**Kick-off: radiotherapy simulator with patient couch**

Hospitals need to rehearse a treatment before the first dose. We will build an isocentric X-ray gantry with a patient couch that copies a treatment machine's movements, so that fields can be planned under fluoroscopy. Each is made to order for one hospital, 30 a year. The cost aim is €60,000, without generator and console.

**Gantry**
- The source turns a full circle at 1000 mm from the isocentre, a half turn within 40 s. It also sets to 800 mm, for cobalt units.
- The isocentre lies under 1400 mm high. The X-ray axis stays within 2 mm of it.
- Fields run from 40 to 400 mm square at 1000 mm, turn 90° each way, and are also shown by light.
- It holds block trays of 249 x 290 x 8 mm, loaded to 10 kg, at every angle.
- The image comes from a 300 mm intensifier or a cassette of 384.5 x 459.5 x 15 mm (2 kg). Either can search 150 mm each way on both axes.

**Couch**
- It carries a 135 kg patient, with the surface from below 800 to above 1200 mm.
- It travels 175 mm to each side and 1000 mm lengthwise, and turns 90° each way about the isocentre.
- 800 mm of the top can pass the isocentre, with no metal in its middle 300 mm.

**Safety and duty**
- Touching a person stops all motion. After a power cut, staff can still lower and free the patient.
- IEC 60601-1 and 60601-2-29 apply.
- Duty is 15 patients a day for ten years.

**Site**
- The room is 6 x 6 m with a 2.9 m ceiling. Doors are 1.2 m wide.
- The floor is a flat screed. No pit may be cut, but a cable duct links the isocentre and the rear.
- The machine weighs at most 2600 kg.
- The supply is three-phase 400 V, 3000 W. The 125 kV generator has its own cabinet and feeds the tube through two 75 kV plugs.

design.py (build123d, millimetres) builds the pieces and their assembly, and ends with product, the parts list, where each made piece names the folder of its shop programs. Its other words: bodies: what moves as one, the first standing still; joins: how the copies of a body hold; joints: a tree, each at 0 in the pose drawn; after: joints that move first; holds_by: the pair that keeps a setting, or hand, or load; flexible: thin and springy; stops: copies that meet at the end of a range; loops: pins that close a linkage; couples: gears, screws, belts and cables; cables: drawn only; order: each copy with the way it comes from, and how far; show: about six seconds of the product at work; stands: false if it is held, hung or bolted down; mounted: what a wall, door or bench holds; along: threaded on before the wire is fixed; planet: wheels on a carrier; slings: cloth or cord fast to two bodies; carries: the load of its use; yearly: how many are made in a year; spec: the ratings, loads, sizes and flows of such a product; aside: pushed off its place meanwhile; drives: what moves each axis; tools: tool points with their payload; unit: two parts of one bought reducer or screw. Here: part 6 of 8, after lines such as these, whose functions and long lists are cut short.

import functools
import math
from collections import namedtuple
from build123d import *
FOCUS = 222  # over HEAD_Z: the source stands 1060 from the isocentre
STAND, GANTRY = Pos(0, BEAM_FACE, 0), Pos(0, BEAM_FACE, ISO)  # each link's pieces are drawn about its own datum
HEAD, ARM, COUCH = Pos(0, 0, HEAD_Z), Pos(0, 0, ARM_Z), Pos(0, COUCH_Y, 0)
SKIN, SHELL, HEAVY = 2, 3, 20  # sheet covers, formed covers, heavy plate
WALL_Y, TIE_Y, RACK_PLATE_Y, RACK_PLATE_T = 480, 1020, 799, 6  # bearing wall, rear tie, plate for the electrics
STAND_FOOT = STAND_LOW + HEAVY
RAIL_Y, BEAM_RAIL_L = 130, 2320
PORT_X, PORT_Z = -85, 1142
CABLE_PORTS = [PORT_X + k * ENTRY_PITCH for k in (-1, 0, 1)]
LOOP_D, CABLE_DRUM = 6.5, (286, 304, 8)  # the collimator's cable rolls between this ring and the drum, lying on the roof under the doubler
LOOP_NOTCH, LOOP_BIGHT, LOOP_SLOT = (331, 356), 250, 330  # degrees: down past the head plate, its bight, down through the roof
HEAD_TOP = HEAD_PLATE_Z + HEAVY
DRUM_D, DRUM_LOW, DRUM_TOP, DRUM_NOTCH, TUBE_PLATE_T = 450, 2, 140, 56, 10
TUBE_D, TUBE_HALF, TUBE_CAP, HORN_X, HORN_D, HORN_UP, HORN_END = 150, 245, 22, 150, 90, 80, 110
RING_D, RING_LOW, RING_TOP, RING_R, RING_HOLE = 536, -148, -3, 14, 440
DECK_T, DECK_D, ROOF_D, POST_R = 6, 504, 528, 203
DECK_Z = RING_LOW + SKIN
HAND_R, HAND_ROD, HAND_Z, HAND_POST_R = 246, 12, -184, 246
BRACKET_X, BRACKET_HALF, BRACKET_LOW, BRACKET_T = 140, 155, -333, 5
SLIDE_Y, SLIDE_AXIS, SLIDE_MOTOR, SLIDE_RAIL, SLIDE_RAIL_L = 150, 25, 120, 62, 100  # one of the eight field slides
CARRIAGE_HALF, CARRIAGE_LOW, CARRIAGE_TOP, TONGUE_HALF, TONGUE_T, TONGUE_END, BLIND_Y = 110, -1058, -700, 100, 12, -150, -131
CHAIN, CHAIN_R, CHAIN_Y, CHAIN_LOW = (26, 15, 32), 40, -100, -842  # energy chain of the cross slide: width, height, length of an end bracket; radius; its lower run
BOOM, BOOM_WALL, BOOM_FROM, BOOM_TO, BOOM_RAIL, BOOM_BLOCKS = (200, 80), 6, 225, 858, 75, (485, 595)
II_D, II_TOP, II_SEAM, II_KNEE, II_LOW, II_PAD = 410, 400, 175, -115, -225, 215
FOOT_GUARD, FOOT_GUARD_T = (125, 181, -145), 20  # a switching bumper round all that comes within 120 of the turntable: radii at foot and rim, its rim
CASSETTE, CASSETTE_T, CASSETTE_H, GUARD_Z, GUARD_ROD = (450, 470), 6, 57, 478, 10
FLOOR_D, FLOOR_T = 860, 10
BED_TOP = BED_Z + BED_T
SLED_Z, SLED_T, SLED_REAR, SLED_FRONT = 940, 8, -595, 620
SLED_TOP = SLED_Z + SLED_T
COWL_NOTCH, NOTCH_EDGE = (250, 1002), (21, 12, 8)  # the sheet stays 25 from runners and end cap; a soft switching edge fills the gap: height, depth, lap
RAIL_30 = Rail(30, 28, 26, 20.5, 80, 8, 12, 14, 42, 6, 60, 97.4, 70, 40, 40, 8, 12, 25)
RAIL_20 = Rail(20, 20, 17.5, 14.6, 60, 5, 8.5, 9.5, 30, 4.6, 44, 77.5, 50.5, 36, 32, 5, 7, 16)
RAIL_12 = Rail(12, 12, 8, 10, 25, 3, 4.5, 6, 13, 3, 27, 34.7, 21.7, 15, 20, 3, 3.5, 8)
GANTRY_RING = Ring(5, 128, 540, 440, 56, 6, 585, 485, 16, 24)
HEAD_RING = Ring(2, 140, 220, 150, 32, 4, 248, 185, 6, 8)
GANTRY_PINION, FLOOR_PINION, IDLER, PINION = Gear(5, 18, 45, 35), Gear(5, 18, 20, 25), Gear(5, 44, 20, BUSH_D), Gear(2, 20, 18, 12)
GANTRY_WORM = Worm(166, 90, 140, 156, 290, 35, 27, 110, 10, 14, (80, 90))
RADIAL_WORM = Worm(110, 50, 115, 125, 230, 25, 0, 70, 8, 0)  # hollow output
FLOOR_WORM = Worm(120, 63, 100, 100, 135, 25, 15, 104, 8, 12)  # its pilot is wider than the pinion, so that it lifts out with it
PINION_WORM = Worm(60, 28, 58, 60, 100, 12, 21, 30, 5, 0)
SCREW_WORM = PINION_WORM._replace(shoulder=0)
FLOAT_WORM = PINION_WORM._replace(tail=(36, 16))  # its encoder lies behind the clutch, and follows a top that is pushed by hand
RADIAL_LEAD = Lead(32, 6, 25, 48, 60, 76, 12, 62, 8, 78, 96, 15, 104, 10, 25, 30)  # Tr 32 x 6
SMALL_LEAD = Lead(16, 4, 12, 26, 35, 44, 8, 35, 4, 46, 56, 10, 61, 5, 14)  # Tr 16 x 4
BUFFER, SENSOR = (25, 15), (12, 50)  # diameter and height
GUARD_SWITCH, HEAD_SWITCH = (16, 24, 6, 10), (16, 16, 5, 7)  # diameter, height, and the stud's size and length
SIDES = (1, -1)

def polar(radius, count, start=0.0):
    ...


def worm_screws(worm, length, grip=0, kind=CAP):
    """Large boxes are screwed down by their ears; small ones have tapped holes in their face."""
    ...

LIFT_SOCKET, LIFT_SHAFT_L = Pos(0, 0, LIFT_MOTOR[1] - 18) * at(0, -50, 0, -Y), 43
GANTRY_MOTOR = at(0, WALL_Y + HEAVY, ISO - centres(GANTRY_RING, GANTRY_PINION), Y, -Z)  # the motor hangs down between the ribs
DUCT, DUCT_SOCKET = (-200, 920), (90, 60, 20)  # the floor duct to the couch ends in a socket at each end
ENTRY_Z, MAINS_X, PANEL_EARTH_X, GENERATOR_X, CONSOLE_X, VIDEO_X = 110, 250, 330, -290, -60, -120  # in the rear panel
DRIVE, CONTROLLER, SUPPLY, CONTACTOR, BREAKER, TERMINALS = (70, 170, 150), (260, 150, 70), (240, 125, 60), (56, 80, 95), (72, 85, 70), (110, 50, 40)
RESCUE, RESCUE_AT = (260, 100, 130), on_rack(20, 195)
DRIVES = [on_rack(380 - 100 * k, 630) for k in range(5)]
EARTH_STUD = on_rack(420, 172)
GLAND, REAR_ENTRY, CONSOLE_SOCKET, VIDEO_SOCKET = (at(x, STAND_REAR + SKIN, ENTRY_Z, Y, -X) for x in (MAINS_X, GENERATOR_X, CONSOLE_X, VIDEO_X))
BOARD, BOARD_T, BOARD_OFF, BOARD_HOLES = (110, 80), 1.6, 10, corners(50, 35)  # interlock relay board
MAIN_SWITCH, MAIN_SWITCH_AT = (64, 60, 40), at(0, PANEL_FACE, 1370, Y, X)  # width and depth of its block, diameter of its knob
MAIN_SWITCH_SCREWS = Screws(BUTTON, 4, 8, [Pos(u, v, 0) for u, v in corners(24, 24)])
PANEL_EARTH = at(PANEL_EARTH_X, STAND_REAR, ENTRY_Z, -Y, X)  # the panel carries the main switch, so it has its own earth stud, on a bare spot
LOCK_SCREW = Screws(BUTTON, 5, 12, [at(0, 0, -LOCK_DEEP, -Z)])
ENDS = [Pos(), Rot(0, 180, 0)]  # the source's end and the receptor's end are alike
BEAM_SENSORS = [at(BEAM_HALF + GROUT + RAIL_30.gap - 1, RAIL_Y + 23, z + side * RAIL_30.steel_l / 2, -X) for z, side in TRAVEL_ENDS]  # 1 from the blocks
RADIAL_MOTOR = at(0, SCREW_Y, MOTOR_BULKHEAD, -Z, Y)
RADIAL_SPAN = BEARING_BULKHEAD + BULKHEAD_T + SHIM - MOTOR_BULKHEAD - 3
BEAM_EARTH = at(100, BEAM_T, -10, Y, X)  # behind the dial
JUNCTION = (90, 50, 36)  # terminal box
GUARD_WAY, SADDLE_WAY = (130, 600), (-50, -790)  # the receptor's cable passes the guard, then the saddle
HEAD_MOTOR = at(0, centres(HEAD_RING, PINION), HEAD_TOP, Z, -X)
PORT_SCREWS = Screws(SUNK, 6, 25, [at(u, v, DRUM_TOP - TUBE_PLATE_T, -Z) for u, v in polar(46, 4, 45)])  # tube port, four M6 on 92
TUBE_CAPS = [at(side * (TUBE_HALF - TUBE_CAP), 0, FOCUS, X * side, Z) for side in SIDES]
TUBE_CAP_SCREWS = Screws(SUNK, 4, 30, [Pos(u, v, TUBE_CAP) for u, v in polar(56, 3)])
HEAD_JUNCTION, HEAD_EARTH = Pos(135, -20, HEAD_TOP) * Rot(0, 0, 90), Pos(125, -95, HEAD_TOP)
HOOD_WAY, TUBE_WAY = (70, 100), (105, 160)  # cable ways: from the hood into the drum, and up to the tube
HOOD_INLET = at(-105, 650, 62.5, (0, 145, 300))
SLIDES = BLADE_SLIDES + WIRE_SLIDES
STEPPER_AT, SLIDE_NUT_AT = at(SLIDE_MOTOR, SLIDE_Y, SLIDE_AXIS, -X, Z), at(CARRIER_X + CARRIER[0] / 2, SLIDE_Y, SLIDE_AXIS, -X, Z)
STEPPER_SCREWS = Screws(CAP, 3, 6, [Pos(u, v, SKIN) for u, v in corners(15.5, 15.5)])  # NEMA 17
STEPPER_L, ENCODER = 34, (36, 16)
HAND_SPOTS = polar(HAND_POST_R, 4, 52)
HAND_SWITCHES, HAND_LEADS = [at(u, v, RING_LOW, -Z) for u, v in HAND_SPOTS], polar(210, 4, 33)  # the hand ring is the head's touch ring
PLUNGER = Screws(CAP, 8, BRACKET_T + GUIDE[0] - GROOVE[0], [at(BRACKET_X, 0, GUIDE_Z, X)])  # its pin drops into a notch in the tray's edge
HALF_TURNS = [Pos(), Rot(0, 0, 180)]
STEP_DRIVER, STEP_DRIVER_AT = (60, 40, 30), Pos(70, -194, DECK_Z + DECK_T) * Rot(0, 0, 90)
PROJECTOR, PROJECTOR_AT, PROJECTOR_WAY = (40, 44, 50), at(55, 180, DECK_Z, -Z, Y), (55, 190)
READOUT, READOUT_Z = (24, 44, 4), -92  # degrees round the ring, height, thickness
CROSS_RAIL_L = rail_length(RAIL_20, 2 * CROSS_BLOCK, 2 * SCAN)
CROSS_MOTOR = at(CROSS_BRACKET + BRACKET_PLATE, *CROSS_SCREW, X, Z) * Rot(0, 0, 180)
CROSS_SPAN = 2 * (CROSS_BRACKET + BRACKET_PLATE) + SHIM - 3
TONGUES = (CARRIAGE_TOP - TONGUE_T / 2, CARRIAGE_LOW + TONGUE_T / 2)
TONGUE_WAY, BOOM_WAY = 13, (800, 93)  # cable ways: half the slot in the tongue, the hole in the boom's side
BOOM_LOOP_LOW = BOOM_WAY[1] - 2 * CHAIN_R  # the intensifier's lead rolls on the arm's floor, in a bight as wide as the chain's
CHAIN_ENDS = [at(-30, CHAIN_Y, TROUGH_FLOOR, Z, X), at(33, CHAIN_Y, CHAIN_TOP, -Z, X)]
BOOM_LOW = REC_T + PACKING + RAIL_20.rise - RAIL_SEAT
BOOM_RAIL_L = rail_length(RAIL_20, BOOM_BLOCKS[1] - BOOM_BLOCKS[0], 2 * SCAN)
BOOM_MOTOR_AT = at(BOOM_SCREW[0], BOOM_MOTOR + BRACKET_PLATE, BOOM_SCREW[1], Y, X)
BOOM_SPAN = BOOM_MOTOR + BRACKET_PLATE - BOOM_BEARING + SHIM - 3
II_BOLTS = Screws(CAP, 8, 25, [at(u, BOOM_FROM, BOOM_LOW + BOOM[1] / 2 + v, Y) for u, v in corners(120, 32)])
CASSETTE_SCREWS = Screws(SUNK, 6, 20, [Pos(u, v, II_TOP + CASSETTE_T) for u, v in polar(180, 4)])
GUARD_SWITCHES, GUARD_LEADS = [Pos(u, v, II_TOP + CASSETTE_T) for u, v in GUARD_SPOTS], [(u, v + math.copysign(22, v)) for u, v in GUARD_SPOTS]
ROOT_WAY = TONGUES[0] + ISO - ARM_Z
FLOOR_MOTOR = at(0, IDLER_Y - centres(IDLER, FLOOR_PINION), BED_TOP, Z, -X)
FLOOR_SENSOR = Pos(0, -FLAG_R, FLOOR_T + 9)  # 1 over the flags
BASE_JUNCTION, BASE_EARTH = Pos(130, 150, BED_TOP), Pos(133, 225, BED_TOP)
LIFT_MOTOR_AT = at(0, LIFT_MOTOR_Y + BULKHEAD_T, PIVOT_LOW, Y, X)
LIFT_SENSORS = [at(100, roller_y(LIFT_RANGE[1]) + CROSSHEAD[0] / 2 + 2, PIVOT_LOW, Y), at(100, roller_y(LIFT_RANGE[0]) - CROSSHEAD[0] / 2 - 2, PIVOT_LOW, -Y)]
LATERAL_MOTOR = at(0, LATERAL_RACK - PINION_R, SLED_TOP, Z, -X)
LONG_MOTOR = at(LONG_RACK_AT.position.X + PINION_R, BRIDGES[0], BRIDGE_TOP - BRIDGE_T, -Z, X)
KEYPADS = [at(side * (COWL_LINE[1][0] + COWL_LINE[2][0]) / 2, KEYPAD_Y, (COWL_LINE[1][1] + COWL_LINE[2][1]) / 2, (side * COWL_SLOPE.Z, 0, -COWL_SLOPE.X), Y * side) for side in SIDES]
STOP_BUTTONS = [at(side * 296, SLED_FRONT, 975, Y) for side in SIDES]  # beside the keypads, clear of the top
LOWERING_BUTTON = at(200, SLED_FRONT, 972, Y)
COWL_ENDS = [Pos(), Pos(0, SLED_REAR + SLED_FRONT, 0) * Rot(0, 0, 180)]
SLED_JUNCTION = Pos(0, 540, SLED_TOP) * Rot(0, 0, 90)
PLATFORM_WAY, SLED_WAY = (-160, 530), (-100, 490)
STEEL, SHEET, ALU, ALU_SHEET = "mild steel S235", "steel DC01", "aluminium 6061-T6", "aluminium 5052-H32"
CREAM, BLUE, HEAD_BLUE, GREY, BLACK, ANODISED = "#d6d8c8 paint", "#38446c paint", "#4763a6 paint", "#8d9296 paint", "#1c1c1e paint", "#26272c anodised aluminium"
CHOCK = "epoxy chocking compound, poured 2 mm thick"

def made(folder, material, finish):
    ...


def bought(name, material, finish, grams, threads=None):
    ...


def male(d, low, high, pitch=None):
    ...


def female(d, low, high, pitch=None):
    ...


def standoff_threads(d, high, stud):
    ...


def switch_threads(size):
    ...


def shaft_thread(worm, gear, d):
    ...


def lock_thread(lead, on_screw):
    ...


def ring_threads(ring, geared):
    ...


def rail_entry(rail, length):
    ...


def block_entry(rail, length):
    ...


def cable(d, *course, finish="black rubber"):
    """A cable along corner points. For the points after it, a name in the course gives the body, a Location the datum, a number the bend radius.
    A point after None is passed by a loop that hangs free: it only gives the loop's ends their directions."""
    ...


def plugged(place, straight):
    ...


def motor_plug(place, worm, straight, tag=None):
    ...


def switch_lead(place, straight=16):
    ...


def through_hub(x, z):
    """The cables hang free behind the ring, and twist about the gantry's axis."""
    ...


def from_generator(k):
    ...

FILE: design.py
def over_the_arm(k):
    """Out of the beam's face and down beside the saddle, into a free loop that lets the source travel."""
    port, x = CABLE_PORTS[k], -286 + 18 * k
    return (port, 150, 650), (port, 150, PORT_Z), 60, (port, -85, PORT_Z), 100, (x, -85, PORT_Z - 110), (x, -85, 860), None, (x, -85, 560), "source arm", HEAD


def round_collimator(start, z, r=250, end=-75):
    turn = (end - start + 180) % 360 - 180
    count = max(2, round(abs(turn) / 16))
    return [(*polar(r, 1, start + turn * k / count)[0], z) for k in range(1, count)]


def stepper_lead(k):
    motor, z, top = SLIDES[k] * STEPPER_AT, -62 - 3.2 * k, (55 + 10 * (k % 4), -185 - 25 * (k // 4))
    tail = (motor * Pos(0, 0, -64)).position
    start = math.degrees(math.atan2(tail.Y, tail.X))
    return cable(3, "collimator", HEAD * motor, (0, 0, -STEPPER_L - ENCODER[1]), (0, 0, -64), HEAD, *round_collimator(start, z), (*top, z), (*top, DRIVER_TOP))


def head_switch_lead(k):
    switch, hole, z, top = Vector(*HAND_SPOTS[k]), Vector(*HAND_LEADS[k]), -92 - 4.2 * k, (58 + 8 * k, -172)
    start, low = switch + (hole - switch).normalized() * HEAD_SWITCH[0] / 2, RING_LOW - 10
    return cable(4, "collimator", HEAD, (start.X, start.Y, low), (hole.X, hole.Y, low), (hole.X, hole.Y, z), *round_collimator(17 + 90 * k, z) * (k < 3), (*top, z), (*top, DRIVER_TOP), finish="yellow plastic")


def collimator_loop():
    """Down past the head plate, along the drum, round a bight of radius 32, back along the cable drum, and down through the roof. The bight rolls 41 degrees each way."""
    outer, inner, z = DRUM_D / 2 - SKIN - LOOP_D / 2 - 0.5, (CABLE_DRUM[1] + LOOP_D) / 2 + 1.5, LOOP_D / 2 + 0.2
    r, landing = (outer - inner) / 2, LOOP_NOTCH[0] + 6
    bight = [tuple((Rot(0, 0, LOOP_BIGHT) * Pos(radius, -r, z)).position) for radius in (outer, inner)]
    return ((*polar(outer - 2, 1, LOOP_NOTCH[1] - 4)[0], HEAD_TOP + 5), *[(*polar(outer, 1, landing + (LOOP_BIGHT + 6 - landing) * k / 5)[0], z) for k in range(6)], 31, bight[0],
            "collimator", bight[1], 26, *[(*polar(inner, 1, LOOP_BIGHT + 8 + (LOOP_SLOT - 12 - LOOP_BIGHT) * k / 4)[0], z) for k in range(5)], (*polar(inner + 2, 1, LOOP_SLOT + 15)[0], -24))


def under_the_disc(k):
    """A flat spiral from the floor socket, which winds and unwinds with the turntable."""
    x, z = 106 - 16 * k, FLOOR_T + 12
    spiral = [(*polar(105 + 14 * k + angle / 8, 1, angle)[0], z) for angle in range(40, 280, 40)]
    return "stand", Pos(), (DUCT_SOCKET[0] / 2, 16 - 16 * k, z), (95 + 14 * k, 16 - 16 * k, z), *spiral[:3], "turntable", *spiral[3:], (x, -135 - 14 * k, z), (x, -215, z), (x, -280, BED_TOP + 8)


def along_cross_slide(x, y, radius):
    """Along the trough and through the energy chain, then forward in the upper tongue."""
    high = CHAIN_LOW + 2 * CHAIN_R
    return "receptor saddle", GANTRY, (-350 - x, -58, -822), (-350 - x, y, CHAIN_LOW), *chain_bight(y), radius, (x, y, high), (x, y, TONGUES[0]), ARM, (x, 1015, ROOT_WAY)


def chain_bight(y, x=190):
    return CHAIN_R, (x, y, CHAIN_LOW), "receptor arm", (x, y, CHAIN_LOW + 2 * CHAIN_R)


DRIVE_X, DRIVE_TOP, DRIVER_TOP = [place.position.X for place in DRIVES], 715, DECK_Z + DECK_T + STEP_DRIVER[2]
BOARD_Y = RACK_PLATE_Y + RACK_PLATE_T + BOARD_OFF + BOARD_T
MAINS_WAY, SWITCH_Z = (445, 1045), MAIN_SWITCH_AT.position.Z  # up the rear corner to the main switch
NOTCH_LEAD_X, NOTCH_LEAD_Y, NOTCH_LEAD_Z = 290, SLED_REAR + 7, SLED_TOP + 6  # the rear notch edge's lead lies on the sled, between rib and cowl
RESCUE_Y, RESCUE_Z = RESCUE_AT.position.Y + RESCUE[2], RESCUE_AT.position.Z - RESCUE[1] / 2 + 7

# Supply rails
#   3 x 400 V, 16 A: mains terminals, main switch, circuit breaker, contactor (18 A), five axis drives (2.4 A each, 7 A peak), in 5 x 2.5 mm2.
#   24 V, 40 A: power supply, fed by the breaker. The circuit protector splits it: 2 x 10 A for the motion controller (2.5 mm2),
#     8 A for the five drives' logic (1.5 A) and brakes (4 A), looped from drive to drive in 1.5 mm2 and live through a stop,
#     and in 0.75 mm2: 2 A each for interlock board, intensifier and keypads, 3 A for the field lamp, 4 A for the stepper driver.
#   24 V, 7 Ah: the rescue unit's battery, charged from the breaker. After a power cut, a stop or a drive fault, and only while the
#     lowering button on the carriage is held, the unit takes the lift motor off drive 5, releases its brake and runs it down on an
#     inverter of its own as far as the lower limit switch; it also frees both float clutches, so that the top is drawn out by hand.
#     It draws 25 A for the 2 minutes of a full stroke. Its leads share the floor duct and the couch's trunk.
#   125 kV and the anode's stator come from the X-ray generator, which stands in a cabinet of its own.
# Drives 1 to 5 feed the gantry, source, receptor lift, turntable and couch lift motors, each by one hybrid cable with the
#   power (4 x 1 mm2), the 24 V brake (0.8 A) and the encoder. Drives 4 and 5 reach the couch through the floor duct.
# The motion controller's five 8 A outputs feed the collimator (1.5 A), cross and boom (5 A), lateral and top (3 A) motors. Their
#   power, encoders and brakes run in the trunk cables, over the terminal boxes of beam, head, cross slide, base and carriage.
# The gantry's geared cam switch has a lead of its own, with a contact for each way that opens at 183 degrees. The trunks carry the
#   seven limit switches, both keypads, the field lamp (1.7 A), the intensifier (1.3 A), and 24 V with CAN for the stepper driver,
#   which feeds the eight field motors (1.3 A) and reads their encoders, and feeds the projector and the readout. The collimator's
#   flexing cable has 2 x 0.75 mm2 for that supply, and two screened pairs of 0.25 mm2 for CAN and the collision loop.
# The collision loop is a closed circuit through the trunks to the controller's safety input: the head's four switches and two edges,
#   the touch guard's four switches, the foot guard, the cross slide's two edges and the cowl's four.
#   When it opens, the float clutches and brakes close, all axes stop, and only
#   the way back is allowed. The controller also keeps head and receptor off couch and turntable by their absolute encoders.
# The console socket carries CAN, the exposure interlock and both stop loops to the control room. The intensifier's video runs in
#   a coaxial core to the beam's terminal box, and on to the video socket.
# The stop buttons and the console's lie in two loops, one for each of the interlock board's relays. The relays' contacts, in series,
#   hold the contactor, the drives' safe torque off inputs and the controller's outputs: a stop cuts all drives, and the brakes close.
# Stand, rear panel, beam, head and couch base each have an earth stud and wire, so that no bearing, rail or painted joint is in the earth's path.
CABLES = [
    # mains and 24 V in the stand
    cable(14, "stand", STAND, (MAINS_X, 1190, 0), (MAINS_X, 1190, ENTRY_Z), (MAINS_X, 980, ENTRY_Z), (270, 900, 172), (270, 845, 172)),
    cable(4, "stand", STAND, (345, 845, 172), (345, 870, 172), (400, 870, 200), (427.5, 830, 172), (427.5, 806.6, 172), finish="yellow-green plastic"),
    cable(4, "stand", STAND * PANEL_EARTH, (7.5, 0, 1.6), (7.5, 0, 40), STAND, (420, 900, ENTRY_Z), STAND * EARTH_STUD, (0, -7.5, 25), (0, -7.5, 1.6), finish="yellow-green plastic"),
    cable(10, "stand", STAND, (320, 845, 172), (320, 940, 172), (MAINS_WAY[0] + 10, MAINS_WAY[1], 300), (MAINS_WAY[0] + 10, MAINS_WAY[1], SWITCH_Z + 15), (MAIN_SWITCH[0] / 2, MAINS_WAY[1], SWITCH_Z + 15)),
    cable(10, "stand", STAND, (MAIN_SWITCH[0] / 2, MAINS_WAY[1], SWITCH_Z - 15), (MAINS_WAY[0] - 10, MAINS_WAY[1], SWITCH_Z - 15), (MAINS_WAY[0] - 10, MAINS_WAY[1], 420), (385, 940, 334), (385, 875, 334)),
    cable(6, "stand", STAND, (366, 875, 334), (366, 975, 334), (120, 1005, RESCUE_Z), (120, RESCUE_Y, RESCUE_Z)),
    cable(10, "stand", STAND, (370, 850, 412.5), (370, 850, 470), (230, 850, 470), (230, 850, 410)),
    cable(8, "stand", STAND, (240, 900, 337), (240, 1000, 337), (DRIVE_X[0] + 20, 1000, 552), (DRIVE_X[0] + 20, 955, 552)),
    *[cable(8, "stand", STAND, (a - 20, 955, 552), (a - 20, 990, 552), (b + 20, 990, 552), (b + 20, 955, 552)) for a, b in zip(DRIVE_X, DRIVE_X[1:])],
    cable(7, "stand", STAND, (350, 875, 334), (350, 945, 334), (290, 945, 274), (-190, 945, 274), (-190, 865, 274)),
    cable(8, "stand", STAND, (-395, 835, 392.5), (-395, 835, 447), finish="red plastic"),
    *[cable(8, "stand", STAND, (x, 835, 497), (x, 835, 555), finish="red plastic") for x in (-400, -340)],
    cable(5, "stand", STAND, (-340, 865, 454), (-340, 910, 454), (-10, 910, 308), (-10, BOARD_Y, 308), finish="red plastic"),
    cable(6, "stand", STAND, (-360, 865, 454), (-360, 940, 454), (-120, 940, 515), (DRIVE_X[4], 1030, 552), (DRIVE_X[4], 955, 552), finish="red plastic"),
    *[cable(6, "stand", STAND, (a - 7, 955, 552), (a - 7, 1015, 552), (b + 7, 1015, 552), (b + 7, 955, 552), finish="red plastic") for a, b in zip(DRIVE_X, DRIVE_X[1:])],
    cable(5, "stand", STAND, (50, BOARD_Y, 308), (50, 925, 308), (215, 925, 337), (215, 900, 337), finish="grey plastic"),
    cable(5, "stand", STAND, (-10, BOARD_Y, 372), (-10, 900, 372), (-200, 900, 562), (-200, 875, 562), finish="grey plastic"),
    cable(5, "stand", STAND, (20, BOARD_Y, 372), (20, 915, 372), (-220, 915, 562), (-220, 875, 562), finish="grey plastic"),
    cable(5, "stand", STAND, (20, BOARD_Y, 308), (20, 1000, 308), (DRIVE_X[4] - 20, 1000, 552), (DRIVE_X[4] - 20, 955, 552), finish="yellow plastic"),
    *[cable(4, "stand", STAND, (a, 880, 600), (b - DRIVE[0] / 2, 880, 600), finish="yellow plastic") for a, b in zip([x + DRIVE[0] / 2 for x in DRIVE_X[1:]], DRIVE_X)],
    cable(9, "stand", STAND * CONSOLE_SOCKET, (0, 0, -25), (0, 0, -100), STAND, (-245, 982, 562), (-245, 875, 562), finish="grey plastic"),
    cable(5, "stand", STAND * VIDEO_SOCKET, (0, 0, -25), (0, 0, -67), STAND, (VIDEO_X, 1015, 950), *through_hub(150, 20), (150, 225, 20), (150, 225, 200), (88, 163, 300), (88, 163, 355)),
    cable(5, "stand", STAND, (50, BOARD_Y, 372), (50, 875, 372), (-120, 875, 470), (-180, 850, 500), (-180, 850, 555), finish="grey plastic"),
    *[cable(5, "stand", STAND, (a, 850, 660), (b - DRIVE[0] / 2, 850, 660), finish="green plastic") for a, b in zip([x + DRIVE[0] / 2 for x in DRIVE_X[1:]] + [-160], DRIVE_X)],
    cable(4, "stand", STAND * GANTRY_MOTOR * Pos(0, 0, GANTRY_WORM.thick + GANTRY_WORM.tail[1]), (0, 0, 0), (0, 0, 40), STAND, (-200, 770, 905), (-290, 810, 860), (-400, 840, 820), (-400, 840, 705), finish="grey plastic"),
    # gantry
    cable(10, "stand", STAND, (DRIVE_X[0], 900, DRIVE_TOP), (DRIVE_X[0], 900, 800), (300, 835, 800), (40, 835, 800), (-GANTRY_WORM.offset, 741, 800), *motor_plug(STAND * GANTRY_MOTOR, GANTRY_WORM, 90), finish="orange plastic"),
    *[cable(10, "stand", STAND, (DRIVE_X[1 + k], 900, DRIVE_TOP), (DRIVE_X[1 + k], 900, 900), *through_hub(side * 50, side * -14), *motor_plug(GANTRY * ENDS[k] * RADIAL_MOTOR, RADIAL_WORM, 42), finish="orange plastic") for k, side in enumerate(SIDES)],
    cable(12, "stand", STAND, (-250, 840, 705), (-250, 840, 900), *through_hub(140, -20), (140, 205, -20), (140, 205, 200), (102, 155, 300), (102, 155, 355), finish="grey plastic"),
    cable(10, *from_generator(2), *through_hub(120, -60), (120, 240, -60), (135, 240, 200), (85, 240, 395), (85, 173, 395), finish="grey plastic"),
    *[cable(4, "beam", *switch_lead(GANTRY * place, 14), GANTRY, (121, 176, place.position.Z - math.copysign(25, place.position.Z - 380)), (162 - 5 * k, 176, 365 + 10 * k + math.copysign(50, place.position.Z - 380)), (162 - 5 * k, 160, 365 + 10 * k), (115, 160, 365 + 10 * k), finish="grey plastic") for k, place in enumerate(BEAM_SENSORS)],
    cable(4, "stand", STAND, (420, 806.6, 179.5), (420, 825, 179.5), (450, 850, 280), (450, 850, 900), *through_hub(107.5, -10), GANTRY * BEAM_EARTH, (7.5, 0, 1.6), finish="yellow-green plastic"),
    cable(4, "beam", GANTRY, (92.5, 11.6, -10), (92.5, 60, -10), (158, 190, -10), (158, 190, 200), (72, 150, 300), (72, 150, 355), finish="yellow-green plastic"),
    # head
    *[cable(16, *from_generator(k), *through_hub(CABLE_PORTS[k], 40 + 45 * k), (CABLE_PORTS[k], 200, 40 + 45 * k), (CABLE_PORTS[k], 200, 450), *over_the_arm(k), *course, (side * HORN_X, HORN_END + 90, FOCUS + HORN_UP), (side * HORN_X, HORN_END, FOCUS + HORN_UP), finish="#6c6a66 rubber")
      for k, (side, course) in enumerate([(-1, [(-240, 690, 20), (-225, 480, 150)]), (1, [(-222, 700, 30), (-207, 560, 140), (-60, 400, 215)])])],
    cable(12, "beam", GANTRY, (45, 155, 405), (45, 155, 470), *over_the_arm(2), (-204, 750, 10), 48, (-195, 715, 170), HEAD * HOOD_INLET, (0, 0, 110), (0, 0, -75), HEAD, (HOOD_WAY[0], 380, HOOD_WAY[1]), (HOOD_WAY[0], 160, HOOD_WAY[1]), (118, 85, 76), (118, 25, 76), finish="#6c6a66 rubber"),
    cable(8, "source arm", HEAD, (129, 25, 62), (129, 85, 62), (*TUBE_WAY, 62), (*TUBE_WAY, FOCUS), (TUBE_WAY[0], TUBE_D / 2, FOCUS)),
    cable(5, "source arm", HEAD, (150, -65, 58), (150, -95, 58), (60, -185, 58), (-45, -180, 58), (-122.5, -70, 58), (-122.5, 20, 83), *motor_plug(HEAD * HEAD_MOTOR, PINION_WORM, 35, "Collimator")),
    cable(4, "source arm", HEAD, (115, -65, 78), (115, -122, 78), (20, -122, 78)),
    cable(4, "source arm", HEAD * HEAD_EARTH, (7.5, 0, 1.6), (7.5, 0, 20), (7.5, 30, 20), finish="yellow-green plastic"),
    cable(LOOP_D, "source arm", HEAD, (156, 25, 62), (156, 70, 60), (208, 60, 56), *collimator_loop(), (200, -22, -32), (248, -50, -38), *round_collimator(-11, -40, 254), (70, -219, -45), (70, -219, DRIVER_TOP)),
    *[head_switch_lead(k) for k in range(4)],
    *[cable(3, "collimator", HEAD * turn, (128, BRACKET_HALF, BRACKET_LOW + 5), (128, BRACKET_HALF + 14, BRACKET_LOW + 5), (128, BRACKET_HALF + 14, RING_LOW - 10), (*polar(HAND_POST_R - HEAD_SWITCH[0] / 2, 1, 52)[0], RING_LOW - 10)) for turn in HALF_TURNS],
    *[stepper_lead(k) for k in range(8)],
    cable(3, "collimator", HEAD, (*PROJECTOR_WAY, DECK_Z), (*PROJECTOR_WAY, -100), (100, 224, -88), *round_collimator(66, -88), (85, -197, -88), (85, -197, DRIVER_TOP)),
    cable(3, "collimator", HEAD, (0, -RING_D / 2, READOUT_Z), (0, -240, READOUT_Z), (55, -197, READOUT_Z), (55, -197, DRIVER_TOP)),
    # receptor
    cable(8, "beam", GANTRY, (40, 155, 355), (40, 155, 290), (152, 250, 190), (152, 250, -200), (-GUARD_WAY[0], 200, -450), (-GUARD_WAY[0], 200, -GUARD_WAY[1]), (-GUARD_WAY[0], 110, -GUARD_WAY[1]), (-GUARD_WAY[0], 110, -930),
          "receptor saddle", (-GUARD_WAY[0], 40, -930), (-GUARD_WAY[0], 40, SADDLE_WAY[1]), (SADDLE_WAY[0], 40, SADDLE_WAY[1]), 25, (SADDLE_WAY[0], -54, SADDLE_WAY[1]), (-315, -54, SADDLE_WAY[1]), finish="grey plastic"),
    cable(6, "receptor saddle", GANTRY, (-315, -48, -822), (387, -48, -822), *motor_plug(GANTRY * CROSS_MOTOR, SCREW_WORM, 19)),
    cable(3, "receptor saddle", GANTRY, (-288, BLIND_Y - 1.5, -704), (-288, -95, -704), (-345, -95, -790), (-345, -58, -790), finish="yellow plastic"),
    cable(3, "receptor saddle", GANTRY, (288, BLIND_Y - 1.5, -1054), (288, -95, -1054), (328, -95, -1054), (328, -42, -1054), (-328, -42, -1054), (-328, -42, -830), finish="yellow plastic"),
    cable(6, *along_cross_slide(6, CHAIN_Y + 5, 18), (122, 1005, 170), (122, 991, 40), *motor_plug(ARM * BOOM_MOTOR_AT, SCREW_WORM, 22, "Boom")),
    cable(8, *along_cross_slide(-6, CHAIN_Y - 4, 24), (-128, 1020, 165), (-128, 1020, BOOM_LOOP_LOW), CHAIN_R, (-128, 620, BOOM_LOOP_LOW), "receptor", (-128, 620, BOOM_WAY[1]), 24, (-128, *BOOM_WAY), (0, *BOOM_WAY), (0, 400, BOOM_LOW + BOOM[1] / 2), (0, II_PAD, BOOM_LOW + BOOM[1] / 2)),
    cable(CHAIN[1], "receptor saddle", GANTRY * CHAIN_ENDS[0], (CHAIN[2] / 2, 0, CHAIN[1] / 2), GANTRY, *chain_bight(CHAIN_Y), GANTRY * CHAIN_ENDS[1], (CHAIN[2] / 2, 0, CHAIN[1] / 2), finish="black plastic"),  # the links of the energy chain
    cable(3, "receptor", ARM, (0, 178, FOOT_GUARD[2] - 4), (0, II_PAD - 7, II_KNEE - 10), (0, II_PAD - 7, BOOM_LOW - 12), finish="yellow plastic"),
    *[cable(3, "receptor", ARM, (u, v - math.copysign(14, v), II_TOP + 18), (u, v, II_TOP + 18), (u, v, II_TOP - 15), (*polar(II_D / 2 + 4, 1, math.degrees(math.atan2(v, u)))[0], II_TOP - 15)) for u, v in GUARD_LEADS],
    # couch
    cable(4, "turntable", COUCH * BASE_EARTH, (0, -50, 22), (0, -7.5, 22), (0, -7.5, 1.6), finish="yellow-green plastic"),
    *[cable(10, "stand", STAND, start, (*start[:2], 490), (start[0], 975, 440), (x, 975, 190), (x, DUCT[1], 120), (x, DUCT[1], STAND_FOOT + DUCT_SOCKET[2]), finish=finish)
      for start, x, finish in [((DRIVE_X[3], 920, 545), DUCT[0] - 10, "orange plastic"), ((-270, 860, 555), DUCT[0] - 30, "grey plastic")]],
    cable(10, "stand", STAND, (DRIVE_X[4], 920, 545), (DRIVE_X[4], 920, 490), (DRIVE_X[4] - 20, 995, 420), (DRIVE_X[4] - 20, 995, RESCUE_Z), (DRIVE_X[4] - 20, RESCUE_Y, RESCUE_Z), finish="orange plastic"),
    *[cable(d, "stand", STAND, (start, RESCUE_Y, RESCUE_Z), (start, y, RESCUE_Z), (x, y, RESCUE_Z - 20), (x, DUCT[1], RESCUE_Z - 30), (x, DUCT[1], STAND_FOOT + DUCT_SOCKET[2]), finish=finish)
      for d, start, x, y, finish in [(10, -75, DUCT[0] + 10, 1000, "orange plastic"), (6, -95, DUCT[0] + 30, 975, "grey plastic")]],
    cable(10, *under_the_disc(2), (74, -640, 58), (74, -728, 192), *motor_plug(FLOOR_MOTOR, FLOOR_WORM, 44), finish="orange plastic"),
    cable(10, *under_the_disc(1), COUCH, (90, 395, 56), (90, 395, 200), *plugged(COUCH * LIFT_MOTOR_AT * LIFT_SOCKET, 45), finish="orange plastic"),
    cable(10, *under_the_disc(0), COUCH, (106, 300, 56), (106, 230, 64), (106, 175, 64), finish="grey plastic"),
    cable(4, "turntable", *switch_lead(FLOOR_SENSOR), (150, -380, 74), (160, -480, 56), COUCH, (160, 175, 62), finish="grey plastic"),
    cable(4, "turntable", *switch_lead(COUCH * LIFT_SENSORS[0], 30), COUCH, (110, 40, 66), (110, 125, 66), finish="grey plastic"),
    cable(4, "turntable", *switch_lead(COUCH * LIFT_SENSORS[1], 18), COUCH, (182, -435, 53), (182, 40, 53), (160, 90, 62), (160, 125, 62), finish="grey plastic"),
    cable(10, "turntable", COUCH, (150, 150, BED_TOP + JUNCTION[2]), (150, 150, 140), (150, 440, 190), "platform", (-150, 470, 380), (150, 470, 570), (*PLATFORM_WAY, 770), (*PLATFORM_WAY, 920), (110, 590, 920),
          "carriage", (110, SLED_WAY[1], 920), (*SLED_WAY, 920), (*SLED_WAY, 988), (-25, 510, 977), finish="grey plastic"),
    cable(6, "carriage", COUCH, (-10, 510, 984), (-10, 510, 1006), (-122.5, 440, 1006), (-122.5, 350, 1006), *motor_plug(COUCH * LATERAL_MOTOR, FLOAT_WORM, 50, "Lateral")),
    cable(6, "carriage", COUCH, (10, 510, 984), (10, 510, 1006), (70, 440, 1006), (70, 150, 1006), *motor_plug(COUCH * LONG_MOTOR, FLOAT_WORM, 120, "Top")),
    *[cable(3, "carriage", COUCH, (side * 337, 555, SLED_TOP + 1), (side * 337, 555, 962), (side * 25, 555, 962), finish="yellow plastic") for side in SIDES],
    cable(3, "carriage", COUCH, (COWL_NOTCH[0] - 0.3, NOTCH_LEAD_Y, COWL_NOTCH[1] + 10), (NOTCH_LEAD_X, NOTCH_LEAD_Y, COWL_NOTCH[1] + 10), (NOTCH_LEAD_X, NOTCH_LEAD_Y, NOTCH_LEAD_Z),
          (NOTCH_LEAD_X, 575, NOTCH_LEAD_Z), (25, 575, NOTCH_LEAD_Z), finish="yellow plastic"),
    cable(3, "carriage", COUCH * COWL_ENDS[1], (0, NOTCH_LEAD_Y, COWL_NOTCH[1] + 0.3), (0, NOTCH_LEAD_Y, 966), COUCH * SLED_JUNCTION, (JUNCTION[0] / 2, 0, JUNCTION[2] / 2), finish="yellow plastic"),
    *[cable(4, "carriage", COUCH * pad, (0, 0, 0), (0, 0, -45), COUCH, (side * 150, 525, 965), (side * 25, 535, 965), finish="grey plastic") for side, pad in zip(SIDES, KEYPADS)],
    *[cable(4, "carriage", COUCH * button, (0, 0, -47), (0, 0, -70), COUCH, (side * 25, 560, 975), finish="yellow plastic") for side, button in zip(SIDES, STOP_BUTTONS)],
    cable(4, "carriage", COUCH * LOWERING_BUTTON, (0, 0, -47), (0, 0, -75), COUCH, (25, 545, 978), finish="grey plastic"),
]

product = {
    "name": "Radiotherapy simulator with patient couch",
    "yearly": 30,
    "pieces": {
        "Stand base": made("stand_base", STEEL, GREY),
        "Bearing wall": made("bearing_wall", STEEL, GREY),
        "Stand wall": made("stand_wall", STEEL, GREY),
        "Stand tie": made("stand_tie", STEEL, GREY),
        "Rack plate": made("rack_plate", STEEL, GREY),
        "Wall rib": made("wall_rib", STEEL, GREY),
        "Stand jack screw": {"bought": "ISO4026 M20x30"},
        "Jack pad": made("jack_pad", STEEL, "steel"),
        "Base grout": bought("epoxy chocking compound, poured 10 mm thick", "epoxy resin", "grey plastic", 10500),
        "Gantry ring gear": bought("slewing ring 440 x 650 x 56, module 5, 128 teeth, preloaded and sealed", "steel", "blackened steel", 37000, ring_threads(GANTRY_RING, True)),
        "Gantry ring race": bought("slewing ring 440 x 650 x 56, module 5, 128 teeth, preloaded and sealed", "steel", "ground steel", 29000, ring_threads(GANTRY_RING, False)),
        "Jack screw": {"bought": "ISO4026 M10x25"},
        "Wall grout": bought(CHOCK, "epoxy resin", "grey plastic", 240),
        "Socket screw M16x50": {"bought": "ISO4762 M16x50"},

        "Gantry motor": bought("helical worm gear motor size 90, 400 V 750 W, 1:210, 590 N m, with spring brake 24 V, absolute encoder and geared cam limit switch", "aluminium", "#7f8a94 paint", 31000),
        "Gantry motor shaft": bought("helical worm gear motor size 90, 400 V 750 W, 1:210, 590 N m, with spring brake 24 V, absolute encoder and geared cam limit switch", "steel", "ground steel", 2380, [shaft_thread(GANTRY_WORM, GANTRY_PINION, 10)]),
        "Socket screw M10x30": {"bought": "ISO4762 M10x30"},
        "Gantry pinion": made("gantry_pinion", "alloy steel 42CrMo4", "blackened steel"),
        "Gantry pinion washer": bought("shaft end washer 10.5 x 44 x 4", "steel", "zinc steel", 45),
        "Socket screw M10x25": {"bought": "ISO4762 M10x25"},
        "Switch nut": {"bought": "ISO4035 M12x1"},
        "Servo drive": bought("axis drive 3 x 400 V, 750 W, 2.4 A, with 24 V input for logic and brake output, and safe torque off", "aluminium", "dark grey plastic", 1300),
        "Motion controller": bought("motion controller 24 V with five 8 A motor outputs, encoder and switch inputs, CAN", "steel", "light grey paint", 1800),
        "Power supply": bought("enclosed power supply 230 V to 24 V, 1000 W", "aluminium", "aluminium", 1900),
        "Contactor": bought("contactor 3-pole 400 V 18 A, coil 24 V", "PA6", "dark grey plastic", 450),
        "Circuit breaker": bought("circuit breaker 4-pole 400 V 16 A", "PA6", "white plastic", 480),
        "Mains terminals": bought("terminal block 5-pole 400 V 32 A, with earth terminal", "PA6", "grey plastic", 200),
        "Circuit protector": bought("electronic circuit protector 24 V, eight channels of 2 to 10 A", "PA6", "grey plastic", 200),
        "Rescue unit": bought("automatic rescue unit for lifts: sealed lead battery 24 V 7 Ah, charger, fuse, inverter 3 x 400 V 750 W, brake output and change-over contactors", "steel", "light grey paint", 7500),
        "Earth tag": bought("ring terminal M6 of the earth wire", "copper", "tin", 2),
        "Earth screw": {"bought": "ISO4762 M6x8"},
        "Duct socket": bought("multi-pole duct socket 400 V 16 A, keyed", "aluminium", "grey paint", 180),
        "Board post": bought("hexagon standoff M3 x 10, male and female", "steel", "zinc steel", 2, standoff_threads(3, 10, 5)),
        "Interlock board": made("interlock_board", "FR4", "green"),
        "Socket screw M3x6": {"bought": "ISO4762 M3x6"},
        "Beam": made("beam", STEEL, CREAM),
        "Motor bulkhead": made("motor_bulkhead", STEEL, CREAM),
        "Bearing bulkhead": made("bearing_bulkhead", STEEL, CREAM),
        "Hub plate": made("hub_plate", STEEL, CREAM),
        "Hub drum": made("hub_drum", STEEL, CREAM),
        "Hub flange": made("hub_flange", STEEL, CREAM),
        "Beam rail": rail_entry(RAIL_30, BEAM_RAIL_L),
        "Socket screw M8x25": {"bought": "ISO4762 M8x25"},
        "Rail bed": bought(CHOCK, "epoxy resin", "grey plastic", 200),
        "Source block": block_entry(RAIL_30, BEAM_RAIL_L),
        "Receptor block": block_entry(RAIL_30, BEAM_RAIL_L),
        "Block shim": made("block_shim", SHEET, "steel"),
        "Buffer": bought("polyurethane buffer 25 x 15, M6 stud", "rubber", "black rubber", 16, [male(6, -6, 0)]),
        "Stop block": made("stop_block", STEEL, "blackened steel"),
        "Stop screw": {"bought": "ISO10642 M6x35"},
        "Beam switch": bought("inductive limit switch M12, 2 mm range, 24 V, normally closed", "brass", "nickel", 25, [male(12, 0, SENSOR[1] - 8, 1)]),
        "Beam earth screw": {"bought": "ISO4762 M6x10"},
        "Source motor": bought("worm gear motor 400 V 370 W, 1:10, 20 N m, hollow shaft 25, with spring brake 24 V and multi-turn encoder", "aluminium", "#7f8a94 paint", 11000, worm_screws(RADIAL_WORM, 0).threads(0, 12)),
        "Source motor shaft": bought("worm gear motor 400 V 370 W, 1:10, 20 N m, hollow shaft 25, with spring brake 24 V and multi-turn encoder", "steel", "ground steel", 414),
        "Yoke plate": made("yoke_plate", STEEL, BLACK),
        "Source cheek": made("source_cheek", STEEL, BLACK),
        "Source screw": bought("trapezoidal lead screw Tr 32 x 6 with machined ends, key, bronze nut and safety nut, for the source axis", "steel", "ground steel", 6100, [lock_thread(RADIAL_LEAD, True), female(8, RADIAL_SPAN + 117, RADIAL_SPAN + 117 - 24)]),
        "Source nut": bought("trapezoidal lead screw Tr 32 x 6 with machined ends, key, bronze nut and safety nut, for the source axis", "bronze", "bronze", 855),
        "Source safety nut": bought("trapezoidal lead screw Tr 32 x 6 with machined ends, key, bronze nut and safety nut, for the source axis", "bronze", "bronze", 860),
        "Radial end washer": bought("shaft end washer 8.4 x 34 x 3", "steel", "zinc steel", 20),
        "Radial end screw": {"bought": "ISO4762 M8x20"},
        "Radial nut screw": {"bought": "ISO4762 M8x60"},
        "Radial shim": made("radial_shim", SHEET, "steel"),
        "Source support": bought("screw support unit, bore 25, paired angular-contact bearings and lock nut", "steel", "blackened steel", 1267),
        "Source support race": bought("screw support unit, bore 25, paired angular-contact bearings and lock nut", "steel", "ground steel", 288, [lock_thread(RADIAL_LEAD, False)]),
        "Receptor motor": bought("worm gear motor 400 V 370 W, 1:10, 20 N m, hollow shaft 25, with spring brake 24 V and multi-turn encoder", "aluminium", "#7f8a94 paint", 11000, worm_screws(RADIAL_WORM, 0).threads(0, 12)),
        "Receptor motor shaft": bought("worm gear motor 400 V 370 W, 1:10, 20 N m, hollow shaft 25, with spring brake 24 V and multi-turn encoder", "steel", "ground steel", 414),
        "Receptor cheek": made("receptor_cheek", STEEL, BLACK),
        "Receptor screw": bought("trapezoidal lead screw Tr 32 x 6 with machined ends, key, bronze nut and safety nut, for the receptor axis", "steel", "ground steel", 6100, [lock_thread(RADIAL_LEAD, True), female(8, RADIAL_SPAN + 117, RADIAL_SPAN + 117 - 24)]),
        "Receptor nut": bought("trapezoidal lead screw Tr 32 x 6 with machined ends, key, bronze nut and safety nut, for the receptor axis", "bronze", "bronze", 855),
        "Receptor safety nut": bought("trapezoidal lead screw Tr 32 x 6 with machined ends, key, bronze nut and safety nut, for the receptor axis", "bronze", "bronze", 860),
        "Receptor support": bought("screw support unit, bore 25, paired angular-contact bearings and lock nut", "steel", "blackened steel", 1267),
        "Receptor support race": bought("screw support unit, bore 25, paired angular-contact bearings and lock nut", "steel", "ground steel", 288, [lock_thread(RADIAL_LEAD, False)]),
        "Screw guard": made("screw_guard", SHEET, BLACK),
        "Clinch nut": {"bought": "CLINCH M4"},
        "Button screw M5x12": {"bought": "ISO7380 M5x12"},
        "Cable entry": bought("split cable entry frame 103 x 98 with three slit clamping inserts", "PA6", "black plastic", 130),
        "Entry screw": {"bought": "ISO4762 M4x20"},
        "Sheet grommet": {"bought": "rubber grommet for a 25 mm hole, 25 x 19, 2 mm panel", "material": "rubber", "finish": "black rubber", "grams": 2.99, "flexible": True},
        "Terminal box": bought("terminal box with plug-in terminals", "PA6", "grey plastic", 110),
        "Socket screw M4x8": {"bought": "ISO4762 M4x8"},
        "Beam end": made("beam_end", STEEL, CREAM),
        "Beam lid": made("beam_lid", STEEL, CREAM),
        "Trim weight": made("trim_weight", STEEL, BLACK),
        "Trim bolt": {"bought": "ISO4762 M10x80"},
        "Trim nut": {"bought": "ISO7040 M10"},
        "Scale": made("scale", ALU, "#a39c8c anodised aluminium"),
        "Countersunk screw M4x10": {"bought": "ISO10642 M4x10"},
        "Dial spacer": made("dial_spacer", ALU, "aluminium"),
        "Dial": made("dial", ALU, "#3a3e4a anodised aluminium"),
        "Dial screw": {"bought": "ISO10642 M5x25"},
        "Pointer spacer": bought("shim ring 5 x 8 x 1", "steel", "steel", 0.2),
        "Pointer": made("pointer", "stainless steel 304", "stainless steel"),
        "Pointer bearing inner": {"bought": "BEARING 625"},
        "Pointer bearing outer": {"bought": "BEARING 625"},
        "Socket screw M5x12": {"bought": "ISO4762 M5x12"},
        "Hub grout": bought(CHOCK, "epoxy resin", "grey plastic", 200),
        "Source saddle": made("source_saddle", STEEL, CREAM),
        "Saddle arch": made("saddle_arch", STEEL, CREAM),
        "Saddle brow": made("saddle_brow", STEEL, CREAM),
        "Radial block screw": {"bought": "ISO10642 M8x20"},
        "Countersunk screw M10x30": {"bought": "ISO10642 M10x30"},
        "Arm belly": made("arm_belly", ALU_SHEET, CREAM),
        "Arm side right": made("arm_side_right", ALU, CREAM),
        "Arm web": made("arm_web", ALU_SHEET, CREAM),
        "Arm rib": made("arm_rib", ALU, CREAM),
        "Head plate": made("head_plate", ALU, CREAM),
        "Head doubler": made("head_doubler", ALU, CREAM),
        "Arm side left": made("arm_side_left", ALU, CREAM),
        "Arm flange": made("arm_flange", ALU, CREAM),
        "Root bolt": {"bought": "ISO4762 M10x35"},
        "Root shim": made("root_shim", SHEET, "steel"),
        "Collimator motor": bought("worm gear motor 24 V 30 W, 1:430, 8 N m, self-locking, with multi-turn encoder", "aluminium", "#7f8a94 paint", 1300, worm_screws(PINION_WORM, 0).threads(0, 12)),
        "Collimator motor shaft": bought("worm gear motor 24 V 30 W, 1:430, 8 N m, self-locking, with multi-turn encoder", "steel", "ground steel", 237, [shaft_thread(PINION_WORM, PINION, 5)]),
        "Collimator motor screw": {"bought": "ISO10642 M5x30"},
        "Collimator pinion": made("pinion", "alloy steel 42CrMo4", "blackened steel"),
        "Pinion washer": bought("large washer ISO 7093 M5", "steel", "zinc steel", 1),
        "Roof": made("roof", ALU, ANODISED),
        "Cable drum": made("cable_drum", "ABS", "black plastic"),
        "Collimator ring gear": bought("slewing ring 150 x 284 x 32, module 2, 140 teeth, sealed", "steel", "blackened steel", 4600, ring_threads(HEAD_RING, True)),
        "Collimator ring race": bought("slewing ring 150 x 284 x 32, module 2, 140 teeth, sealed", "steel", "ground steel", 4200, ring_threads(HEAD_RING, False)),
        "Countersunk screw M6x20": {"bought": "ISO10642 M6x20"},
        "Lead diaphragm": bought("lead sheet 2 mm, cut to 200 x 200 with a window", "lead", "dark grey", 660),
        "Field rail": rail_entry(RAIL_12, SLIDE_RAIL_L),
        "Socket screw M3x8": {"bought": "ISO4762 M3x8"},
        "Field block": block_entry(RAIL_12, SLIDE_RAIL_L),
        "Field stop screw": {"bought": "ISO4762 M6x6"},
        "Stepper bracket": made("stepper_bracket", SHEET, BLACK),
        "Stepper": bought("lead screw stepper motor 17 x 34 with absolute multi-turn encoder, Tr8 x 2, 100 long, 1.3 A", "laminated steel", "black paint", 260, STEPPER_SCREWS.threads(SKIN, 6.5)),
        "Stepper screw": bought("lead screw stepper motor 17 x 34 with absolute multi-turn encoder, Tr8 x 2, 100 long, 1.3 A", "stainless steel 304", "stainless steel", 35),
        "Stepper nut": bought("lead screw stepper motor 17 x 34 with absolute multi-turn encoder, Tr8 x 2, 100 long, 1.3 A", "brass", "brass", 14),
        "Low carrier": made("low_carrier", ALU, ANODISED),
        "High carrier": made("high_carrier", ALU, ANODISED),
        "Blade": made("blade", SHEET, BLACK),
        "Blade lead": bought("lead sheet 2 mm, cut to 70 x 140", "lead", "dark grey", 215),
        "Wire bow": made("wire_bow", "brass C260", "brass"),
        "Field wire": bought("tungsten wire 0.6 mm with crimped end tabs", "tungsten", "steel", 1),
        "Low carrier screw": {"bought": "ISO4762 M3x40"},
        "High carrier screw": {"bought": "ISO4762 M3x45"},
        "Collimator post": bought("hexagon standoff M6 x 134, male and female", "steel", "zinc steel", 87, standoff_threads(6, 134, 6)),
        "Deck": made("deck", ALU, ANODISED),
        "Stepper driver": bought("closed-loop stepper driver module 24 V, eight axes, 1.5 A, with encoder inputs, loop terminals and CAN", "aluminium", "black plastic", 90),
        "Collimator ring": made("collimator_ring", "aluminium 1050-H14", CREAM),
        "Lead lining": bought("lead sheet 1 mm, cut to 125 x 1668", "lead", "dark grey", 2360),
        "Hand ring": made("hand_ring", STEEL, HEAD_BLUE),
        "Hand post": made("hand_post", STEEL, HEAD_BLUE),
        "Head switch": bought("sprung collision switch 24 V, normally closed, M6 socket and M5 stud", "steel", "blackened steel", 18, switch_threads(HEAD_SWITCH)),
        "Deck screw": {"bought": "ISO10642 M6x16"},
        "Crosshair window": made("crosshair_window", "acrylic", "clear"),
        "Cross wires": bought("tungsten cross-wire graticule 160 x 160 x 0.5", "tungsten", "steel", 1.5),
        "Button screw M4x8": {"bought": "ISO7380 M4x8"},
        "Distance projector": bought("optical distance indicator 24 V 3 W", "aluminium", "#d6d8c8 paint", 120),
        "Tray bracket": made("tray_bracket", ALU_SHEET, "#4c5654 anodised aluminium"),
        "Tray guide": made("tray_guide", ALU, "#4c5654 anodised aluminium"),
        "Tray guide screw": {"bought": "ISO10642 M4x14"},
        "Tray plunger": bought("indexing plunger M8 with knob, pin 5", "steel", "blackened steel", 18, [male(8, -PLUNGER.length, 0)]),
        "Head safety edge": bought("safety edge 24 V, normally closed, self-adhesive, 25 x 10 x 310", "rubber", "#4c5654 rubber", 70),
        "Field readout": bought("LED readout 24 V, self-adhesive", "PC", "#55594f plastic", 20),
        "Head bolt": {"bought": "ISO4762 M6x35"},
        "Mirror frame": made("mirror_frame", ALU_SHEET, ANODISED),
        "Socket screw M4x12": {"bought": "ISO4762 M4x12"},
        "Mirror": bought("front-surface mirror 80 x 108 x 1", "glass", "chrome", 21),
        "Field lamp": bought("field lamp 24 V 40 W in its housing, with three centring screws", "aluminium", "black paint", 130),
        "Head pillar": bought("hexagon standoff M8 x 80, male and female", "steel", "zinc steel", 92, standoff_threads(8, 80, 14)),
        "Drum": made("drum", SHEET, HEAD_BLUE),
        "Rating plate": made("rating_plate", "brass C260", "brass"),
        "Hatch screw": {"bought": "ISO7380 M3x5"},
        "X-ray tube": bought("X-ray tube in its oil-filled housing, 125 kV 50 kW, rotating anode, with heat switch", "aluminium", "#bfc39c paint", 20000, PORT_SCREWS.threads(TUBE_PLATE_T, 27) + TUBE_CAP_SCREWS.on(*TUBE_CAPS).threads(TUBE_CAP, 32)),
        "Tube cap": bought("end cap of the tube housing, lead-lined", "aluminium", "chrome", 1000),
        "Tube cap screw": {"bought": "ISO10642 M4x30"},
        "Tube plate": made("tube_plate", ALU, HEAD_BLUE),
        "Port screw": {"bought": "ISO10642 M6x25"},
        "Port lead": bought("lead ring 52 x 65 x 3", "lead", "dark grey", 41),
        "Tube plate grommet": bought("rubber grommet for a 16 mm hole, 16 x 12, 10 mm panel", "rubber", "black rubber", 2),
        "Tube plate washer": bought("large washer ISO 7093 M8", "steel", "zinc steel", 6),
        "Arm hood": made("arm_hood", SHEET, BLUE),
        "Hood cheek": made("hood_cheek", SHEET, BLUE),
        "Countersunk screw M4x16": {"bought": "ISO10642 M4x16"},
        "Receptor saddle": made("receptor_saddle", STEEL, CREAM),
        "Cross plate": made("cross_plate", STEEL, CREAM),
        "Cross motor bracket": made("cross_motor_bracket", STEEL, CREAM),
        "Cross bearing bracket": made("cross_bearing_bracket", STEEL, CREAM),
        "Receptor yoke screw": {"bought": "ISO10642 M10x40"},
        "Saddle grommet": bought("rubber grommet for a 16 mm hole, 16 x 12, 22 mm panel", "rubber", "black rubber", 4),
        "Cross rail": rail_entry(RAIL_20, CROSS_RAIL_L),
        "Cross block": block_entry(RAIL_20, CROSS_RAIL_L),
        "Long stop screw": {"bought": "ISO10642 M6x40"},
        "Cross terminal box": bought("terminal box with plug-in terminals", "PA6", "grey plastic", 60),
        "Cross motor": bought("worm gear motor 24 V 100 W, 1:10, 2.4 N m, hollow shaft 12, with spring brake 24 V and multi-turn encoder", "aluminium", "#7f8a94 paint", 1300, worm_screws(SCREW_WORM, 0).threads(0, 12)),
        "Cross motor shaft": bought("worm gear motor 24 V 100 W, 1:10, 2.4 N m, hollow shaft 12, with spring brake 24 V and multi-turn encoder", "steel", "ground steel", 118),
        "Cross carriage": made("cross_carriage", STEEL, CREAM),
        "Tongue": made("tongue", STEEL, CREAM),
        "Cross lug": made("cross_lug", STEEL, CREAM),
        "Chain lug": made("chain_lug", STEEL, GREY),
        "Cable trough": made("cable_trough", SHEET, "zinc steel"),
        "Chain end": bought(f"end bracket with half of an energy chain 15 x 26, R{CHAIN_R}, 390 long", "PA6", "black plastic", 25),
        "Cross screw": bought("trapezoidal lead screw Tr 16 x 4 with machined ends, key and bronze nut, for the cross axis", "steel", "ground steel", 950, [lock_thread(SMALL_LEAD, True), female(5, CROSS_SPAN + 60, CROSS_SPAN + 60 - 15)]),
        "Cross nut": bought("trapezoidal lead screw Tr 16 x 4 with machined ends, key and bronze nut, for the cross axis", "bronze", "bronze", 176),
        "Small end washer": bought("shaft end washer 5.3 x 20 x 1.5", "steel", "zinc steel", 3),
        "Small nut screw": {"bought": "ISO4762 M4x16"},
        "Small shim": made("small_shim", SHEET, "steel"),
        "Cross support": bought("screw support unit, bore 12, paired angular-contact bearings and lock nut", "steel", "blackened steel", 267),
        "Cross support race": bought("screw support unit, bore 12, paired angular-contact bearings and lock nut", "steel", "ground steel", 49, [lock_thread(SMALL_LEAD, False)]),
        "Blind": made("blind", SHEET, "#a8b096 paint"),
        "Cross safety edge": bought("safety edge 24 V, normally closed, self-adhesive, 10 x 12 x 364", "rubber", "#a8b096 rubber", 40),
        "Box post": bought("hexagon standoff M6 x 108, male and female", "steel", "zinc steel", 70, standoff_threads(6, 108, 10)),
        "Box cover": made("box_cover", "ABS", CREAM),
        "Box cover screw": {"bought": "ISO7380 M6x12"},
        "Arm floor": made("arm_floor", STEEL, CREAM),
        "Arm wall": made("arm_wall", STEEL, CREAM),
        "Root plate": made("root_plate", STEEL, CREAM),
        "Boom motor bracket": made("boom_motor_bracket", STEEL, CREAM),
        "Boom bearing bracket": made("boom_bearing_bracket", STEEL, CREAM),
        "Boom motor": bought("worm gear motor 24 V 100 W, 1:10, 2.4 N m, hollow shaft 12, with spring brake 24 V and multi-turn encoder", "aluminium", "#7f8a94 paint", 1300, worm_screws(SCREW_WORM, 0).threads(0, 12)),
        "Boom motor shaft": bought("worm gear motor 24 V 100 W, 1:10, 2.4 N m, hollow shaft 12, with spring brake 24 V and multi-turn encoder", "steel", "ground steel", 118),
        "Boom": made("boom", STEEL, CREAM),
        "Boom plate": made("boom_plate", STEEL, CREAM),
        "Boom lug": made("boom_lug", STEEL, CREAM),
        "Boom grommet": bought("rubber grommet for a 16 mm hole, 16 x 12, 6 mm panel", "rubber", "black rubber", 2),
        "Boom rail": rail_entry(RAIL_20, BOOM_RAIL_L),
        "Boom block": block_entry(RAIL_20, BOOM_RAIL_L),
        "Socket screw M5x16": {"bought": "ISO4762 M5x16"},
        "Boom screw": bought("trapezoidal lead screw Tr 16 x 4 with machined ends, key and bronze nut, for the boom axis", "steel", "ground steel", 700, [lock_thread(SMALL_LEAD, True), female(5, BOOM_SPAN + 60, BOOM_SPAN + 60 - 15)]),
        "Boom nut": bought("trapezoidal lead screw Tr 16 x 4 with machined ends, key and bronze nut, for the boom axis", "bronze", "bronze", 176),
        "Boom support": bought("screw support unit, bore 12, paired angular-contact bearings and lock nut", "steel", "blackened steel", 267),
        "Boom support race": bought("screw support unit, bore 12, paired angular-contact bearings and lock nut", "steel", "ground steel", 49, [lock_thread(SMALL_LEAD, False)]),
        "Socket screw M6x25": {"bought": "ISO4762 M6x25"},
        "Arm lid": made("arm_lid", SHEET, CREAM),
        "Arm cover": made("arm_cover", SHEET, CREAM),
        "Arm tray": made("arm_tray", "ABS", BLUE),
        "Image intensifier": bought("image intensifier 300 mm with camera and 24 V 30 W supply, in its housing", "aluminium", "#c9ccab paint", 36000, II_BOLTS.threads(10, 28) + CASSETTE_SCREWS.threads(CASSETTE_T, 23)),
        "Foot guard": bought("safety bumper 24 V, normally closed, skinned foam 20 thick, moulded to a cup of 362 x 80", "foam", "#c9ccab rubber", 450),
        "Boom shim": made("boom_shim", SHEET, "steel"),
        "Touch guard": made("touch_guard", "stainless steel 304", "stainless steel"),
        "Guard post": made("guard_post", "stainless steel 304", "stainless steel"),
        "Guard switch": bought("sprung collision switch 24 V, normally closed, M6 at both ends", "steel", "blackened steel", 25, switch_threads(GUARD_SWITCH)),
        "Cassette plate": made("cassette_plate", ALU, CREAM),
        "Lead grommet": bought("rubber grommet for an 8 mm hole, 8 x 5, 6 mm panel", "rubber", "black rubber", 1),
        "Cassette tray": made("cassette_tray", ALU_SHEET, ANODISED),
        "Grid post": bought("hexagon standoff M4 x 18, male and female", "steel", "zinc steel", 5, standoff_threads(4, 18, 8)),
        "Grid": bought("anti-scatter grid 381 x 448, 6:1, focused at 1400, carbon faced, in a frame with a tab", "aluminium", "#2c2d30 paint", 1300),
        "Grid guide": made("grid_guide", ALU, ANODISED),
        "Grid guide screw": {"bought": "ISO7380 M4x40"},
        "Cassette cover": bought("carbon-fibre sheet 2 mm, cut to 407 x 448", "carbon fibre", "#2c2d30 paint", 560),
        "Cover screw": {"bought": "ISO7380 M4x10"},
        "Stand side": made("stand_side", SHEET, BLUE),
        "Front panel": made("front_panel", SHEET, CREAM),
        "Rear panel": made("rear_panel", SHEET, CREAM),
        "Main switch": bought("rotary main switch 4-pole 400 V 25 A, shrouded, for panel mounting, with padlock knob", "PA6", "red plastic", 220, MAIN_SWITCH_SCREWS.threads(SKIN, 10)),
        "Door": made("door", ALU_SHEET, CREAM),
        "Frame leaf": bought("surface hinge 64 x 60, stepped 3 mm, opens 180 degrees", "zinc", "black paint", 110),
        "Door leaf": bought("surface hinge 64 x 60, stepped 3 mm, opens 180 degrees", "zinc", "black paint", 65),
        "Door lock": bought("quarter-turn cam lock for a 22 mm hole, square key 8", "zinc", "chrome", 40, [male(22, -16, 0, 1.5)]),
        "Door lock insert": bought("quarter-turn cam lock for a 22 mm hole, square key 8", "zinc", "chrome", 12, LOCK_SCREW.threads(0, 10)),
        "Door lock cam": bought("cranked cam 45 long for a quarter-turn lock, square hole 7", "steel", "zinc steel", 20),
        "Cable gland": bought("cable gland M25 x 1.5, clamps 10 to 18", "brass", "nickel", 50, [male(25, -10, 0, 1.5)]),
        "Gland nut": bought("gland lock nut M25 x 1.5", "brass", "nickel", 10, [female(25, 0, 4, 1.5)]),
        "Console socket": bought("circular panel socket M22, 12 poles 24 V, keyed", "brass", "nickel", 45, [male(22, -13, 0, 1.5)]),
        "Video socket": bought("insulated panel feed-through M22, coaxial 75 ohm", "brass", "nickel", 40, [male(22, -13, 0, 1.5)]),
        "Stand cap": made("stand_cap", "ABS", BLUE),
        "Cap screw": {"bought": "ISO7380 M5x16"},
        "Floor plate": made("floor_plate", STEEL, "#3c3431 paint"),
